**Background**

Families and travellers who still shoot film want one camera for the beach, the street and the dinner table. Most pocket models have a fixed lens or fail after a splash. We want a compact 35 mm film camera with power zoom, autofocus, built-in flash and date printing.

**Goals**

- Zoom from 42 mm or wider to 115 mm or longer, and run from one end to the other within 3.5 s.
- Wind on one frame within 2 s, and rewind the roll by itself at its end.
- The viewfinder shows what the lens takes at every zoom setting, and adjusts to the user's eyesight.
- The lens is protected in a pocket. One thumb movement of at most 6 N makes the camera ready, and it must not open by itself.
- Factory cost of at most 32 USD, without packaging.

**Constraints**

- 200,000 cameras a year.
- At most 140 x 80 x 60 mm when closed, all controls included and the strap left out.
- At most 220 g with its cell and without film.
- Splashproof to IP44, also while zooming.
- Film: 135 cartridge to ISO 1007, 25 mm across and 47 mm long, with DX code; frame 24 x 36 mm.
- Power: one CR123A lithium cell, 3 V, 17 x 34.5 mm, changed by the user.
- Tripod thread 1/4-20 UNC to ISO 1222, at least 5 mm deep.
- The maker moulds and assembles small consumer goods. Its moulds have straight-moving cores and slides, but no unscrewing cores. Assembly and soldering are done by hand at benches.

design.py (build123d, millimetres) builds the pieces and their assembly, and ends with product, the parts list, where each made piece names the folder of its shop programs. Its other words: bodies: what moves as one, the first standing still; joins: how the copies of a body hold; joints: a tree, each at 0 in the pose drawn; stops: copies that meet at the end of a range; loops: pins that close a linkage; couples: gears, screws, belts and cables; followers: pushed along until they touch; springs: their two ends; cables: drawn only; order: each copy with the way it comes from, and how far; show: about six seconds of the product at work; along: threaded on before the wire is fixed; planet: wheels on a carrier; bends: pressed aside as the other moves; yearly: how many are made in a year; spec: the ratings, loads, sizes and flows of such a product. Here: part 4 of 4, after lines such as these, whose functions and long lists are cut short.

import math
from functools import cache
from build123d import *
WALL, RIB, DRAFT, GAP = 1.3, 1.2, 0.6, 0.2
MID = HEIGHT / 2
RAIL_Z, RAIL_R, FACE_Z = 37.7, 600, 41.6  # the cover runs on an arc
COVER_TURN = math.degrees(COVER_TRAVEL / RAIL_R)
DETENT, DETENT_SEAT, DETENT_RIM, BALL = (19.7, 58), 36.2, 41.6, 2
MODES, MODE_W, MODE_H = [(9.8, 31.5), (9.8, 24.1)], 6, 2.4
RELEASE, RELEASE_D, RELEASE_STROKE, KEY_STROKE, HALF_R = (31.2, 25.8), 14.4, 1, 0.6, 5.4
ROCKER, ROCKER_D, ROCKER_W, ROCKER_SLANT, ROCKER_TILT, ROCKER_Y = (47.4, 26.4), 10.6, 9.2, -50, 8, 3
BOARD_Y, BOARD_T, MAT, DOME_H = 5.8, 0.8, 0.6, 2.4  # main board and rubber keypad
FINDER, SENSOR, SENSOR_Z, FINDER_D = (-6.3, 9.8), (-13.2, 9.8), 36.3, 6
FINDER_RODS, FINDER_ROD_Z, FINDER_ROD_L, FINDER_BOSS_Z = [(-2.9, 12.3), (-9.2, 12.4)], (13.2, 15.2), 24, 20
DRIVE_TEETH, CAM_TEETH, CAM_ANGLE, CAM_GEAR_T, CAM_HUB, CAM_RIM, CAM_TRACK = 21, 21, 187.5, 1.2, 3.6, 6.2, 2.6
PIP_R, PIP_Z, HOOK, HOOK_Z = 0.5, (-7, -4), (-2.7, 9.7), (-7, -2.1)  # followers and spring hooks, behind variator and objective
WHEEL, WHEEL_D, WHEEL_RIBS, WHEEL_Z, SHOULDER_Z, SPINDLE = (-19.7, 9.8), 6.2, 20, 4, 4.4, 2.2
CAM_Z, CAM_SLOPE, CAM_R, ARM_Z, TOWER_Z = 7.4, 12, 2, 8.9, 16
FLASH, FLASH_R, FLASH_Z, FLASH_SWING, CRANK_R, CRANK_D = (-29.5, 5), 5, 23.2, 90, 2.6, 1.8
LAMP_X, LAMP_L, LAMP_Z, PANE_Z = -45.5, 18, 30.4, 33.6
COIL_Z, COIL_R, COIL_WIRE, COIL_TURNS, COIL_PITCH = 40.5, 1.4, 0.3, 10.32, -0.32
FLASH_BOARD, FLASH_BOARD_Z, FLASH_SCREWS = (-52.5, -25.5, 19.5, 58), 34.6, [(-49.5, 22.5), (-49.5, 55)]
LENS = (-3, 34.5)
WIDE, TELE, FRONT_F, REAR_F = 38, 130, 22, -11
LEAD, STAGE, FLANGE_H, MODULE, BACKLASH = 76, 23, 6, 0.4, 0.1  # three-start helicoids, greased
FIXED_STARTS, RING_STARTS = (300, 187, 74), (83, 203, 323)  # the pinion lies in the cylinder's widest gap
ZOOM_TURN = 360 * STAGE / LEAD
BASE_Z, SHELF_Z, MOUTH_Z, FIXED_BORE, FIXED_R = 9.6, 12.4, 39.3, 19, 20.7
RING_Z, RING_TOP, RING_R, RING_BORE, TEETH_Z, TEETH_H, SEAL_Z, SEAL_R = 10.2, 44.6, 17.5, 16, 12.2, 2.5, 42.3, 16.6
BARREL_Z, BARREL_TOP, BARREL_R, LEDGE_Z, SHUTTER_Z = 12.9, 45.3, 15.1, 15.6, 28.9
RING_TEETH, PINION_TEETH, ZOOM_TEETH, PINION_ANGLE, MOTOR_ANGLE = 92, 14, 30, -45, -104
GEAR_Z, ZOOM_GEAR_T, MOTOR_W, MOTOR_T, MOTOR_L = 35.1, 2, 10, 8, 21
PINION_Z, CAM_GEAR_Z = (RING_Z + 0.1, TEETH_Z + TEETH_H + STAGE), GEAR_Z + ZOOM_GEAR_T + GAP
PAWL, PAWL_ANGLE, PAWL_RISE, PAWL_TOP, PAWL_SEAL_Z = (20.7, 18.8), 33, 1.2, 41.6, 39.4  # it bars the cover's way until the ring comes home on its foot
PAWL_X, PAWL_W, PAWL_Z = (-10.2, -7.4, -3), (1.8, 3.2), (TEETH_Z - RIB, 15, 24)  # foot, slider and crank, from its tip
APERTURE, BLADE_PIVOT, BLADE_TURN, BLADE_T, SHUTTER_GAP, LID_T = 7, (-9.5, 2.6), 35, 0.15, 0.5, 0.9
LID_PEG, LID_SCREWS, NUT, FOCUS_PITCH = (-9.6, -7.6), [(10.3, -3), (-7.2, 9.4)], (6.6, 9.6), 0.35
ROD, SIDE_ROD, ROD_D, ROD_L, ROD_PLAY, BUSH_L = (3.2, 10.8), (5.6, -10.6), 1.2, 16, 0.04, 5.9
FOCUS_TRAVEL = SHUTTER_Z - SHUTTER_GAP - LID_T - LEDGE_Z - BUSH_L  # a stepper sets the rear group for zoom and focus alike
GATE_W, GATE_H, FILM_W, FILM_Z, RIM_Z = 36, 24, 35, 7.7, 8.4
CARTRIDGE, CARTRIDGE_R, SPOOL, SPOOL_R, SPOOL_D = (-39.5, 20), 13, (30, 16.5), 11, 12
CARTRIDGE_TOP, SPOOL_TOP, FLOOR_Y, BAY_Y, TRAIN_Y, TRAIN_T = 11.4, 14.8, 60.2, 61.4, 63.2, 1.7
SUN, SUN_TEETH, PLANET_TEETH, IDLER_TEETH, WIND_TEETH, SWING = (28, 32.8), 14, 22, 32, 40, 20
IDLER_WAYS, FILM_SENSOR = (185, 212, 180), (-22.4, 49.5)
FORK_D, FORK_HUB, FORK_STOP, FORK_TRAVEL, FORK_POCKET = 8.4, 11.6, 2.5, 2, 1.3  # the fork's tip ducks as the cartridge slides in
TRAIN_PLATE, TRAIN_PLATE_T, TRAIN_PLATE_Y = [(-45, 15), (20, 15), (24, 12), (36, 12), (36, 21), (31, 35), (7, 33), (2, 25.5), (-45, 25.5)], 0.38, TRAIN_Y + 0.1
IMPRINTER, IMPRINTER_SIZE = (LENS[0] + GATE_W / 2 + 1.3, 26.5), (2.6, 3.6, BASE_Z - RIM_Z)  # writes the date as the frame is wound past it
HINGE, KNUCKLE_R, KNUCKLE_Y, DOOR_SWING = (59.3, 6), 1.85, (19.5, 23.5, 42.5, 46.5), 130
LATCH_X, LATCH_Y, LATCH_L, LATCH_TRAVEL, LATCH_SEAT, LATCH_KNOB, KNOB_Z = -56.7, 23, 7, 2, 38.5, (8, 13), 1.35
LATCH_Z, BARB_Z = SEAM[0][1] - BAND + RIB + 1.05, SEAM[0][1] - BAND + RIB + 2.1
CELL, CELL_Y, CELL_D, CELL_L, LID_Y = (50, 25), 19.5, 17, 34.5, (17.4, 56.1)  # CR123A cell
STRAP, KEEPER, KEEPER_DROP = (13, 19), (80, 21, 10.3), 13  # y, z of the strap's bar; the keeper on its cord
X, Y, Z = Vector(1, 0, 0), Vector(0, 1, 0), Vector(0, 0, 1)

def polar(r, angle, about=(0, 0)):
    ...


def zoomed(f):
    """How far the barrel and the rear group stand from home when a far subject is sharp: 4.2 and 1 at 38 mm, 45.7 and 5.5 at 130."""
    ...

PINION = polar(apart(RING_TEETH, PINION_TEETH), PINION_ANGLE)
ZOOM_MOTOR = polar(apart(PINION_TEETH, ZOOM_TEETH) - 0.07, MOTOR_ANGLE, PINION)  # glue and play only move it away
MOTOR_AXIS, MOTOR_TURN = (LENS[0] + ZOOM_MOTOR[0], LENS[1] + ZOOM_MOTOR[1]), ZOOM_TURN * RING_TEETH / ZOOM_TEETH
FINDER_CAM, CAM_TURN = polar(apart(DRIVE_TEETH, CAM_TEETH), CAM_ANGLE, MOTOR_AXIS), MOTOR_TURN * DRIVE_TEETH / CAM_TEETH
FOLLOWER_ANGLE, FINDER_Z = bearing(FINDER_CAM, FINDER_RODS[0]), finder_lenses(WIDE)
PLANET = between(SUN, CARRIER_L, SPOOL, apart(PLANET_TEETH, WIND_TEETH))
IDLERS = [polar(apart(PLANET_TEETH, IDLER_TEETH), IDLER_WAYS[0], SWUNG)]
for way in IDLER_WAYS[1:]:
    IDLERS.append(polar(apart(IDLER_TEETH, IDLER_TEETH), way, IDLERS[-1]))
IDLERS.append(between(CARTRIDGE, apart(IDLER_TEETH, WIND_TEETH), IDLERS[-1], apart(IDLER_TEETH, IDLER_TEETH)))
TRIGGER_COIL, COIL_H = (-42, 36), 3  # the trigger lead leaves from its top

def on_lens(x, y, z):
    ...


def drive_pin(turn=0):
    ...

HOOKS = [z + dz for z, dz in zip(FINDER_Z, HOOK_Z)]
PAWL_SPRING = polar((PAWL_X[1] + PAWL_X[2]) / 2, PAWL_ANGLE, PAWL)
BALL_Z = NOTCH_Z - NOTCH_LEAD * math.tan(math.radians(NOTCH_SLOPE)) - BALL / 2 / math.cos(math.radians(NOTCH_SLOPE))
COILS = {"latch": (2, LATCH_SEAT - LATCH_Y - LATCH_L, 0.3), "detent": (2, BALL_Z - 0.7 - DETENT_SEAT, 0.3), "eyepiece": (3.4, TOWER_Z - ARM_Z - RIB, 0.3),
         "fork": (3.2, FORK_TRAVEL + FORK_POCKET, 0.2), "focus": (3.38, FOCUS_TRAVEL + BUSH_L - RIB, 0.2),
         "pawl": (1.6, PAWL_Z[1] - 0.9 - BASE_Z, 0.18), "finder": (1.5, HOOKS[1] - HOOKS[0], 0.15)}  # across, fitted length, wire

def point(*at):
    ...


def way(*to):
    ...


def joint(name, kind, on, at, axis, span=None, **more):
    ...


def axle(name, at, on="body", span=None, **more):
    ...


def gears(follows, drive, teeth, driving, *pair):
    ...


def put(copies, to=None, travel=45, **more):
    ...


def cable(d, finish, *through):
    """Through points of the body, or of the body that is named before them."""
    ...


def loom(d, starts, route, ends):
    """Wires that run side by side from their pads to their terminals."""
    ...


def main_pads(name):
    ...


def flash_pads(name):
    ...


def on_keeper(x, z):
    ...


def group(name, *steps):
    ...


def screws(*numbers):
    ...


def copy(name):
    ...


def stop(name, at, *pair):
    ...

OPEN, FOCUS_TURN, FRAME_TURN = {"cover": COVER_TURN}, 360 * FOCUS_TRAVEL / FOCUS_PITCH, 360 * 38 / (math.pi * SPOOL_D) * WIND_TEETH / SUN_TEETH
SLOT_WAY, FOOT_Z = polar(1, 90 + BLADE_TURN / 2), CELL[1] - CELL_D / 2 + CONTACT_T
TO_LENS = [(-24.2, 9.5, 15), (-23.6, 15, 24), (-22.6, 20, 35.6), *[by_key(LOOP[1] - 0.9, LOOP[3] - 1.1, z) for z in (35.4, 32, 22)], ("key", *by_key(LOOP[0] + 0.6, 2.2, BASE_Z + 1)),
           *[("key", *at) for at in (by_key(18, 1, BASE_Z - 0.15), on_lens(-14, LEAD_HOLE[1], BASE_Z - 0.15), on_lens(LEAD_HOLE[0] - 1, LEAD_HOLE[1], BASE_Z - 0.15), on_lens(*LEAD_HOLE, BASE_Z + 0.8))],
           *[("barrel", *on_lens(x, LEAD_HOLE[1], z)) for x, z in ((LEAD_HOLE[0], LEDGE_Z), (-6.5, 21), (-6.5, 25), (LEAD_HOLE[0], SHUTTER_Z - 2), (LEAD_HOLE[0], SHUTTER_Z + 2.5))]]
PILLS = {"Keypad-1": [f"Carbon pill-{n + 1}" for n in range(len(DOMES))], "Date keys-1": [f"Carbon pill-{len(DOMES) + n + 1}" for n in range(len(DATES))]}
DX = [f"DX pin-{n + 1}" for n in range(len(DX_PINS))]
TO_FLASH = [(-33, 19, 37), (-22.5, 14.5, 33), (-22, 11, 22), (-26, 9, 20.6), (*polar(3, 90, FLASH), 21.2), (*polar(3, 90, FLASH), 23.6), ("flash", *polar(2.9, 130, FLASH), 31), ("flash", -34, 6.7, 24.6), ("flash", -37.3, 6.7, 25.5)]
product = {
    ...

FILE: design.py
    "bodies": {
        "body": ["Chassis-1"],
        "cover": ["Cover-1", "Cover grip-1", "Magnet-1"],
        "detent": ["Detent ball-1"],
        "flash": ["Flash head-1", "Flash window-1", "Reflector-1", "Flash tube-1", "Lamp potting-1"],
        "door": ["Film door-1", "Pressure spring-1", "Pressure plate-1", "Film guide-1", "Door gasket-1", "Door seal-1", "Magnet-2"],
        "latch": ["Latch-1", "Latch seal-1"],
        "release": ["Shutter button-1"], "timer key": ["Mode button-1"], "flash key": ["Mode button-2"], "rocker": ["Zoom rocker-1"],
        "dioptre": ["Dioptre wheel-1", "Dioptre cam-1"], "eyepiece": ["Eyepiece frame-1", "Eyepiece lens-1"],
        "zoom": ["Zoom motor shaft-1", "Zoom gear-1"], "pinion": ["Long pinion-1"], "ring": ["Helicoid ring-1", "Inner seal-1", "Ring cap-1"], "key": ["Key plate-1", "Key ring-1", "Screw-10", "Screw-11"],
        "barrel": ["Inner barrel-1", "Front cap-1", "Shutter base-1", "Blade cover-1", "Actuator-1", "Front lens group-1", "Guide rod-1", "Guide rod-2", "Focus motor-1", "Short screw-3", "Short screw-4"],
        "pawl": ["Pawl-1"], "finder cam": ["Finder cam-1", "Finder gear-1"], "variator": ["Finder variator-1"], "objective": ["Finder objective-1"],
        "focus": ["Focus screw-1"], "rear group": ["Rear frame-1", "Rear lens group-1"],
        "shutter": ["Actuator arm-1"], "blade 1": ["Blade-1"], "blade 2": ["Blade-2"],
        "wind": ["Wind motor shaft-1", "Sun gear-1"], "swing": ["Carrier-1"], "planet": ["Planet gear-1"], "spool": ["Spool-1"], "fork": ["Rewind fork-1"], "fork tip": ["Fork tip-1"],
        **{f"idler {n}": [f"Idler gear-{n}"] for n in range(1, len(IDLERS) + 1)},
    },
    "joins": [[copy(a), copy(b), how] for how, pairs in {
        "glue": [("Cover grip", "Cover"), ("Magnet", "Cover"), ("Magnet-2", "Film door"), ("Front window", "Front plate"), ("Breather", "Front plate"), ("Range sensor", "Fixed cylinder"), ("Hood", "Rear shell"),
                 ("Eyepiece lens", "Eyepiece frame"), ("Eyepiece window", "Hood"), ("Display frame", "Front shell"), ("Display window", "Display frame"), ("Flash window", "Flash head"),
                 ("Reflector", "Flash head"), ("Flash tube", "Reflector"), ("Lamp potting", "Flash head"), ("Lead potting", "Front shell"), ("Door gasket", "Film door"), ("Door seal", "Film door"),
                 ("Front cap", "Inner barrel"), ("Shutter base", "Inner barrel"), ("Actuator", "Shutter base"), ("Focus motor", "Shutter base"), ("Front lens group", "Shutter base"),
                 ("Rear lens group", "Rear frame"), ("Zoom motor", "Fixed cylinder"), ("Wind motor", "Chassis"), ("Film sensor", "Chassis"), ("Date imprinter", "Chassis"), ("Cell ribbon", "Chassis"),
                 ("Tripod socket", "Front shell"), ("Socket plug", "Rear shell"), ("Flash pin", "Front plate"), ("Guide rod", "Inner barrel"), ("Guide rod-2", "Inner barrel"), ("Front cap", "Shutter base"),
                 ("Dioptre cam", "Dioptre wheel"), ("Barrel seal", "Front plate"), ("Inner seal", "Ring cap"), ("Ring cap", "Helicoid ring"), ("Spindle seal", "Hood"), ("Spindle seal-2", "Front plate"),
                 ("Strap cap", "Front shell"), ("Battery seal", "Battery door"), ("Front plate", "Front shell"), ("Rear shell", "Front shell"), ("Flash pin", "Front shell")]
        + [(piece, "Fixed cylinder") for piece in ("Finder relay", "Finder rod", "Finder rod-2", "Finder pin")],
        "stake": [("Film door", "Pressure spring"), ("Film door", "Film guide")],
        "press": [("Hinge pin", "Rear shell"), ("Zoom gear", "Zoom motor shaft"), ("Sun gear", "Wind motor shaft"), ("Finder gear", "Finder cam")],
        "solder": [("Display", "Main board"), ("Flash capacitor", "Flash board")] + [(pin, "Flash board") for pin in DX],
        "weld": [("Pressure plate", "Pressure spring")],
        "snap": [("Battery door", "Chassis")],
    }.items() for a, b in pairs] + [[keys, pill, "overmould"] for keys, copies in PILLS.items() for pill in copies],
    "joints": [
        # The cover has no pivot: it slides on curved rails, and this hinge is their centre
        # The detent and the eyepiece go only as far as notch and cam let them; the keys and the rocker end on their carbon pills, and the keypad's webs return them
        joint("cover", "hinge", "body", (0, MID, RAIL_Z - RAIL_R), Y, [0, COVER_TURN], holds_by=["Detent ball-1", "Cover-1"]),
        joint("detent", "slide", "body", (*DETENT, BALL_Z), Z, [-1, 0.3]),
        joint("flash", "hinge", "body", (*FLASH, 30), Z, [0, FLASH_SWING]),
        joint("latch", "slide", "body", (LATCH_X, LATCH_Y, LATCH_Z), Y, [0, LATCH_TRAVEL]),
        joint("door", "hinge", "body", (HINGE[0], MID, HINGE[1]), -Y, [0, DOOR_SWING], after={"latch": LATCH_TRAVEL}, lifted=True, holds_by="hand"),
        joint("release", "slide", "body", (RELEASE[0], 0, RELEASE[1]), Y, [0, RELEASE_STROKE]),
        *[joint(name, "slide", "body", (x, 0, z), Y, [0, KEY_STROKE]) for name, (x, z) in zip(("timer key", "flash key"), MODES)],
        joint("rocker", "hinge", "body", (ROCKER[0], ROCKER_Y, ROCKER[1]), (polar(1, ROCKER_SLANT + 90)[0], 0, polar(1, ROCKER_SLANT + 90)[1]), [-ROCKER_TILT, ROCKER_TILT]),
        joint("dioptre", "hinge", "body", (*WHEEL, SHOULDER_Z), Z, holds_by=["Dioptre cam-1", "Eyepiece frame-1"]),
        joint("eyepiece", "slide", "body", (*FINDER, ARM_Z), Z, [-0.5, 0.5]),
        joint("zoom", "hinge", "body", on_lens(*ZOOM_MOTOR, GEAR_Z), -Z, [0, MOTOR_TURN], after=OPEN, holds_by=["Zoom motor-1", "Zoom motor shaft-1"]),
        joint("pinion", "hinge", "body", on_lens(*PINION, GEAR_Z), -Z),
        joint("finder cam", "hinge", "body", (*FINDER_CAM, CAM_GEAR_Z), -Z),
        joint("variator", "slide", "body", (*FINDER_RODS[0], FINDER_Z[0] - 6), Z, [-0.1, 8.2]),
        joint("objective", "slide", "body", (*FINDER_RODS[0], FINDER_Z[1] - 3), Z, [-0.4, 4.4]),
        joint("ring", "screw", "body", (*LENS, RING_Z), -Z, [0, ZOOM_TURN], pitch=-LEAD),
        joint("pawl", "slide", "body", on_lens(*PAWL_SPRING, PAWL_Z[1]), Z, [0, PAWL_RISE]),
        joint("key", "slide", "body", (*LENS, BASE_Z), Z, [0, STAGE]),
        joint("barrel", "slide", "key", (*LENS, BARREL_Z), Z, [0, STAGE]),
        joint("focus", "hinge", "barrel", on_lens(*NUT, SHUTTER_Z), -Z, [0, FOCUS_TURN]),
        joint("rear group", "slide", "barrel", on_lens(*ROD, LEDGE_Z), Z, [0, FOCUS_TRAVEL]),
        joint("shutter", "hinge", "barrel", on_lens(BLADE_PIVOT[0], -BLADE_PIVOT[1], SHUTTER_Z + 3), -Z, [0, BLADE_TURN]),
        joint("blade 1", "hinge", "barrel", on_lens(*BLADE_PIVOT, SHUTTER_Z), Z),

        joint("blade 2", "hinge", "barrel", on_lens(BLADE_PIVOT[0], -BLADE_PIVOT[1], SHUTTER_Z), -Z),
        # The sun turns in its motor, not in the carrier, which only rides on its hub
        axle("swing", SUN, span=[-SWING, 0], holds_by=["Carrier-1", "Sun gear-1"]), axle("wind", SUN, "swing"), axle("planet", PLANET, "swing"), axle("spool", SPOOL), axle("fork", CARTRIDGE),
        joint("fork tip", "slide", "fork", (CARTRIDGE[0], BAY_Y, CARTRIDGE[1]), Y, [0, FORK_TRAVEL]),
        *[axle(f"idler {n}", at) for n, at in enumerate(IDLERS, 1)],
    ],
    "stops": [stop("cover", COVER_TURN, "Cover", "Front shell"), stop("flash", FLASH_SWING, "Flash head", "Front shell"), stop("door", DOOR_SWING, "Film door", "Rear shell"),
              stop("latch", 0, "Latch", "Front shell"), stop("latch", LATCH_TRAVEL, "Latch", "Front shell"), stop("key", 0, "Key plate", "Chassis"), stop("key", STAGE, "Key plate", "Fixed cylinder"),
              stop("rear group", 0, "Rear frame", "Inner barrel"), stop("rear group", FOCUS_TRAVEL, "Rear frame", "Blade cover"),
              stop("fork tip", 0, "Fork tip", "Rewind fork"), stop("fork tip", FORK_TRAVEL, "Fork tip", "Gear plate"), stop("pawl", PAWL_RISE, "Pawl", "Fixed cylinder")],
    "loops": [{"between": ["key", "ring"], "at": point(*LENS, RING_Z), "axis": way(*Z)}]
    + [{"between": [f"blade {n}", "shutter"], "type": "slot", "at": point(*on_lens(*drive_pin(), SHUTTER_Z - 0.2)), "axis": way(*Z), "along": way(SLOT_WAY[0], side * SLOT_WAY[1], 0)} for n, side in ((1, -1), (2, 1))],
    "couples": [
        gears("pinion", "zoom", PINION_TEETH, ZOOM_TEETH, "Long pinion-1", "Zoom gear-1"),
        gears("ring", "pinion", RING_TEETH, PINION_TEETH, "Helicoid ring-1", "Long pinion-1"),
        {"follows": "barrel", "drive": "ring", "ratio": LEAD / 360, "starts": len(RING_STARTS), "between": ["Inner barrel-1", "Helicoid ring-1"]},
        gears("finder cam", "zoom", CAM_TEETH, DRIVE_TEETH, "Finder gear-1", "Zoom gear-1"),
        {"follows": "rear group", "drive": "focus", "ratio": FOCUS_PITCH / 360, "between": ["Rear frame-1", "Focus screw-1"]},
        gears("planet", "wind", PLANET_TEETH, SUN_TEETH, "Planet gear-1", "Sun gear-1"),
        # The planet drives the spool only while winding on; reversed, it swings over and drives the first idler
        gears("spool", "planet", WIND_TEETH, PLANET_TEETH, "Spool-1", "Planet gear-1"),
        *[gears(f"idler {n + 1}", f"idler {n}", 1, 1, f"Idler gear-{n + 1}", f"Idler gear-{n}") for n in range(1, len(IDLERS))],
        gears("fork", "idler 4", WIND_TEETH, IDLER_TEETH, "Rewind fork-1", "Idler gear-4"),
    ],
    "followers": [{"joint": "flash", "between": ["Flash head-1", "Cover-1"], "toward": 1}, {"joint": "detent", "between": ["Detent ball-1", "Cover-1"], "toward": 1},
                  {"joint": "eyepiece", "between": ["Eyepiece frame-1", "Dioptre cam-1"], "toward": -1}, {"joint": "pawl", "between": ["Pawl-1", "Helicoid ring-1"], "toward": 1},
                  {"joint": "variator", "between": ["Finder variator-1", "Finder cam-1"], "toward": 1}, {"joint": "objective", "between": ["Finder objective-1", "Finder cam-1"], "toward": -1}],
    "bends": [["Keypad-1", key] for key in ("Shutter button-1", "Mode button-1", "Mode button-2", "Zoom rocker-1")],
    "springs": [
        {"copy": "Latch spring-1", "from": ["body", point(LATCH_X, LATCH_SEAT, LATCH_Z)], "to": ["latch", point(LATCH_X, LATCH_Y + LATCH_L, LATCH_Z)]},
        {"copy": "Detent spring-1", "from": ["body", point(*DETENT, DETENT_SEAT)], "to": ["detent", point(*DETENT, BALL_Z - 0.7)]},
        {"copy": "Eyepiece spring-1", "from": ["body", point(*WHEEL, TOWER_Z)], "to": ["eyepiece", point(*WHEEL, ARM_Z + RIB)]},
        {"copy": "Fork spring-1", "from": ["body", point(CARTRIDGE[0], TRAIN_PLATE_Y, CARTRIDGE[1])], "to": ["fork tip", point(CARTRIDGE[0], TRAIN_PLATE_Y - COILS["fork"][1], CARTRIDGE[1])]},
        {"copy": "Focus spring-1", "from": ["barrel", point(*on_lens(*ROD, LEDGE_Z + RIB + COILS["focus"][1]))], "to": ["rear group", point(*on_lens(*ROD, LEDGE_Z + RIB))]},
        {"copy": "Pawl spring-1", "from": ["body", point(*on_lens(*PAWL_SPRING, BASE_Z))], "to": ["pawl", point(*on_lens(*PAWL_SPRING, BASE_Z + COILS["pawl"][1]))]},
        {"copy": "Finder spring-1", "from": ["variator", point(*HOOK, HOOKS[0])], "to": ["objective", point(*HOOK, HOOKS[1])]},
        {"copy": "Flash spring-1", "from": ["body", point(FLASH[0] + COIL_R, FLASH[1] + 4, COIL_Z)], "to": ["flash", point(*polar(0.9, -360 * COIL_TURNS - 90, polar(COIL_R, -360 * COIL_TURNS, FLASH)), COIL_Z + COIL_TURNS * COIL_PITCH)]},
    ],
    "cables": [
        # The keeper is held by nothing but the strap's cord and loop, which are knotted in it
        *[cable(1.1, "black rubber", (59.2, *STRAP), (59.4, STRAP[0], STRAP[1] + dz), (62, STRAP[0], STRAP[1] + dz), (65, 14, 16 + dz / 3), (71, 17, 12.8 + dz / 4), on_keeper(0, 0), on_keeper(0, 3)) for dz in (-2.2, 2.2)],
        cable(3, "black rubber", on_keeper(-1.3, 5), on_keeper(-1.6, 17), (120, 14, -4), (160, 8, -6.8), (190, 24, -6.8), (160, 42, -4), (120, 31, -2.8), on_keeper(1.6, 17), on_keeper(1.3, 5)),  # the wrist loop
        *loom(0.8, main_pads("cell"), [(47, 10, 18)], [[(47.4, 15.6, 18.4), (CELL[0] - 1.5, CELL_Y - 2.9, FOOT_Z)], [(44.2, 16, 17.2), (44.2, 55, 17.2), (47, 56.4, 18.2), (CELL[0] - 1.5, CELL_Y + CELL_L + 2.9, FOOT_Z)]]),
        *loom(0.5, main_pads("zoom"), [(16.8, 9.5, 24.5)], [[on_lens(ZOOM_MOTOR[0] + MOTOR_W / 2, ZOOM_MOTOR[1], z)] for z in (24, 26)]),
        *loom(0.25, main_pads("pulse"), [(16.8, 9.5, 30)], [[on_lens(ZOOM_MOTOR[0] + MOTOR_W / 2, ZOOM_MOTOR[1], z)] for z in (28, 29, 30)]),
        *loom(0.5, main_pads("wind"), [(SUN[0], 13, 35.2), (SUN[0], 18, 35.2), (SUN[0], 34, SUN[1])], [[(SUN[0] + dx, FLOOR_Y + 0.1 - MOTOR_L, SUN[1])] for dx in (-3, 3)]),
        *loom(0.25, main_pads("range"), [(SENSOR[0], 8.5, 34.5)], [[(SENSOR[0] + dx, SENSOR[1], SENSOR_Z)] for dx in (-0.9, -0.3, 0.3, 0.9)]),
        *loom(0.25, main_pads("date"), [(31, 13, 35.2), (25, 18, 35.2), (19, 25, 27), (17.1, IMPRINTER[1], 18)], [[(IMPRINTER[0] + 0.9, IMPRINTER[1] + dy, BASE_Z)] for dy in (-1.2, -0.4, 0.4, 1.2)]),
        *loom(0.25, main_pads("film"), [(-32, 9.8, 21), (-24.2, 9.8, 23), (-24, 16, 30), (-25.5, 34, 29), (-23, 49, 26)], [[(FILM_SENSOR[0] + dx, FILM_SENSOR[1], RIM_Z + 1.6)] for dx in (-0.8, 0, 0.8)]),
        *loom(0.5, main_pads("flash"), [(-21, 13, 32), (-27, 18, 37), (-38, 19.5, 37.5)], [[at] for at in flash_pads("inlet")]),
        *loom(0.6, [(*TRIGGER_COIL, FLASH_BOARD_Z + BOARD_T + COIL_H), *flash_pads("tube")], TO_FLASH, [[("flash", LAMP_X + dx, FLASH[1] + dy, LAMP_Z)] for dx, dy in ((LAMP_L / 2 - 1.5, 1.2), (LAMP_L / 2 - 0.5, 0))]
              + [[("flash", LAMP_X - LAMP_L / 2 + 0.3, FLASH[1] + 1.7, 27), ("flash", LAMP_X - LAMP_L / 2 + 0.5, FLASH[1], LAMP_Z)]]),
        *loom(0.25, main_pads("lens")[:4], TO_LENS + [("barrel", *on_lens(10, 0, SHUTTER_Z + 4))], [[("barrel", *on_lens(NUT[0] + 2.25, NUT[1], SHUTTER_Z + dz))] for dz in (3, 4, 5, 6)]),
        *loom(0.25, main_pads("lens")[4:], TO_LENS + [("barrel", *on_lens(-3, -10.5, SHUTTER_Z + 4))], [[("barrel", *on_lens(BLADE_PIVOT[0], -BLADE_PIVOT[1] - 3, SHUTTER_Z + dz))] for dz in (4, 6)]),
    ],
    "spec": {"size": [None, 69, 53], "grams": 180, "volts": 3, "watts": 3, "ip": 44, "mates": [["Tripod socket-1", "1/4-20"]],
             "work": [{"drive": "zoom", "by": "motor", "out": "barrel", "travel": STAGE, "newtons": 1, "rated": 30}]},
    "order": [
        group("rear group", put("Rear frame-1"), put("Rear lens group-1", -Z)),
        group("shutter", put("Shutter base-1"), put("Front lens group-1", Z), put("Actuator-1, Actuator arm-1", Z), put("Focus motor-1, Focus screw-1", Z),
              put("Blade-1", -Z), put("Blade-2", -Z), put("Blade cover-1", -Z), put("Short screw-3, Short screw-4", -Z), put("Focus spring-1", -Z), put("@rear group", -Z)),
        group("barrel", put("Inner barrel-1"), put("Guide rod-1, Guide rod-2", Z), put("@shutter", Z), put("Front cap-1", Z)),
        group("ring cap", put("Ring cap-1"), put("Inner seal-1", -Z)),
        group("ring", put("Helicoid ring-1"), put("Key ring-1", Z), put("@barrel", Z, 38, lead=LEAD, at=point(*LENS, 0)), put("@ring cap", Z)),
        group("lens", put("Fixed cylinder-1"), put("@ring", -Z, 38, lead=-LEAD, at=point(*LENS, 0)), put("Key plate-1", -Z), put(screws(10, 11), -Z),
              put("Pawl-1", (*polar(1, PAWL_ANGLE), 0), 20), put("Pawl spring-1", -Z), put("Long pinion-1", -Z), put("Zoom motor-1, Zoom motor shaft-1", Z),
              put("Finder relay-1, Finder rod-1, Finder rod-2", Z), put("Finder variator-1", Z), put("Finder cam-1", Z), put("Finder pin-1", Z), put("Finder objective-1", Z),
              put("Finder spring-1", -Y, 20), put("Range sensor-1", Z)),
        *[group(keys[:-2].lower(), put(keys), put(", ".join(copies), Y)) for keys, copies in PILLS.items()],
        group("main board", put("Main board-1"), put("Display-1", -Y)),
        group("flash board", put("Flash board-1"), put(", ".join(DX), -Z), put("Flash capacitor-1", Z)),
        group("front shell", put("Front shell-1"), put("Display frame-1", -Y), put("Display window-1", -Y), put("Tripod socket-1", -Y, 20), put("Strap cap-1", -X, 20),
              put("Shutter button-1, Mode button-1, Mode button-2, Zoom rocker-1", Y, 20), put("@keypad", Y, 20)),
        group("flash", put("Flash head-1"), put("Reflector-1", Z), put("Flash tube-1", Z), put("Lamp potting-1", in_place="poured"), put("Flash window-1", Z)),
        group("cover", put("Cover-1"), put("Cover grip-1", Z), put("Magnet-1", -Z)),
        # The cover goes on last, and then keeps the detent in and the flash folded while the front is closed
        group("front plate", put("Front plate-1"), put("Front window-1", Z), put("Flash pin-1, Barrel seal-1, Spindle seal-2, Breather-1", -Z), put("Flash spring-1", -Z), put("@flash", -Z),
              put("Detent spring-1", Z), put("Detent ball-1", Z), put("@cover", Z, turn={"at": point(0, MID, RAIL_Z - RAIL_R), "axis": way(*Y), "angle": 9}, aside={"Detent ball-1": way(0, 0, -1)})),
        group("eyepiece", put("Eyepiece frame-1"), put("Eyepiece lens-1", -Z)),
        group("latch", put("Latch-1"), put("Latch seal-1", -X)),
        group("rear shell", put("Rear shell-1"), put("@date keys", Y, 4), put("Socket plug-1", Z), put("Hood-1", -Z), put("Eyepiece window-1", Z), put("Dioptre wheel-1", -Z), put("Spindle seal-1", Z),
              put("Dioptre cam-1", Z), put("@eyepiece", Z), put("Eyepiece spring-1", Z), put("@latch", Z), put("Latch spring-1", Z)),
        group("pressure plate", put("Pressure spring-1"), put("Pressure plate-1", Z)),
        group("door", put("Film door-1"), put("Door gasket-1, Film guide-1, Magnet-2", Z), put("Door seal-1", Z), put("@pressure plate", Z)),
        group("battery door", put("Battery door-1"), put("Battery seal-1", X)),
        put("Chassis-1"), put("Film sensor-1, Date imprinter-1", Z), put("Spool-1, Rewind fork-1", Y, 55), put("Fork tip-1", Y), put("Fork spring-1", Y),
        put("Wind motor-1, Wind motor shaft-1", Y), put("Carrier-1", Y), put("Sun gear-1", Y), put("Planet gear-1", Y),
        put("Idler gear-1, Idler gear-3", Y), put("Idler gear-2, Idler gear-4", Y), put("Gear plate-1", Y), put("Short screw-1, Short screw-2", Y),
        put("@lens", Z), put(screws(8, 9), -Z), put("Contact-1, Contact-2, Cell ribbon-1", Z), put("@flash board", Z), put(screws(14, 15, 16, 17), Z), put("@main board", -Y), put(screws(12, 13), -Y),
        put("@front shell", Z), put("Zoom gear-1", Z), put("Finder gear-1", Z), put("@front plate", Z), put(screws(5, 6, 7), -Z), put("Lead potting-1", in_place="poured"),
        put("@rear shell", -Z), put(screws(1, 2, 3, 4), -Z), put("@door", -Z, aside={name: way(0, LATCH_TRAVEL, 0) for name in ("Latch-1", "Latch seal-1")}), put("Hinge pin-1", Y), put("Cell-1", X),
        put("@battery door", turn={"at": point(CELL[0] + CELL_D / 2, LID_Y[0], CELL[1]), "axis": way(*-Z), "angle": 12.5}, path=[way(0.6, 1.8, 0), way(20, 0, 0)]), put("Strap keeper-1", X),
    ],
    "show": [{"move": {"cover": COVER_TURN}, "seconds": 1}, {"move": {"zoom": MOTOR_TURN, "focus": 360 * zoomed(TELE)[1] / FOCUS_PITCH, "rocker": ROCKER_TILT}, "seconds": 1.8}, {"move": {"rocker": 0}, "seconds": 0.2},
             {"move": {"release": RELEASE_STROKE, "shutter": BLADE_TURN}, "light": True, "seconds": 0.4}, {"move": {"release": 0, "shutter": 0}, "light": False, "seconds": 0.3},
             {"move": {"wind": FRAME_TURN}, "seconds": 0.7, "steady": True}, {"move": {"zoom": 0, "focus": 0}, "seconds": 1.3}, {"move": {"cover": 0}, "seconds": 0.8}],
}
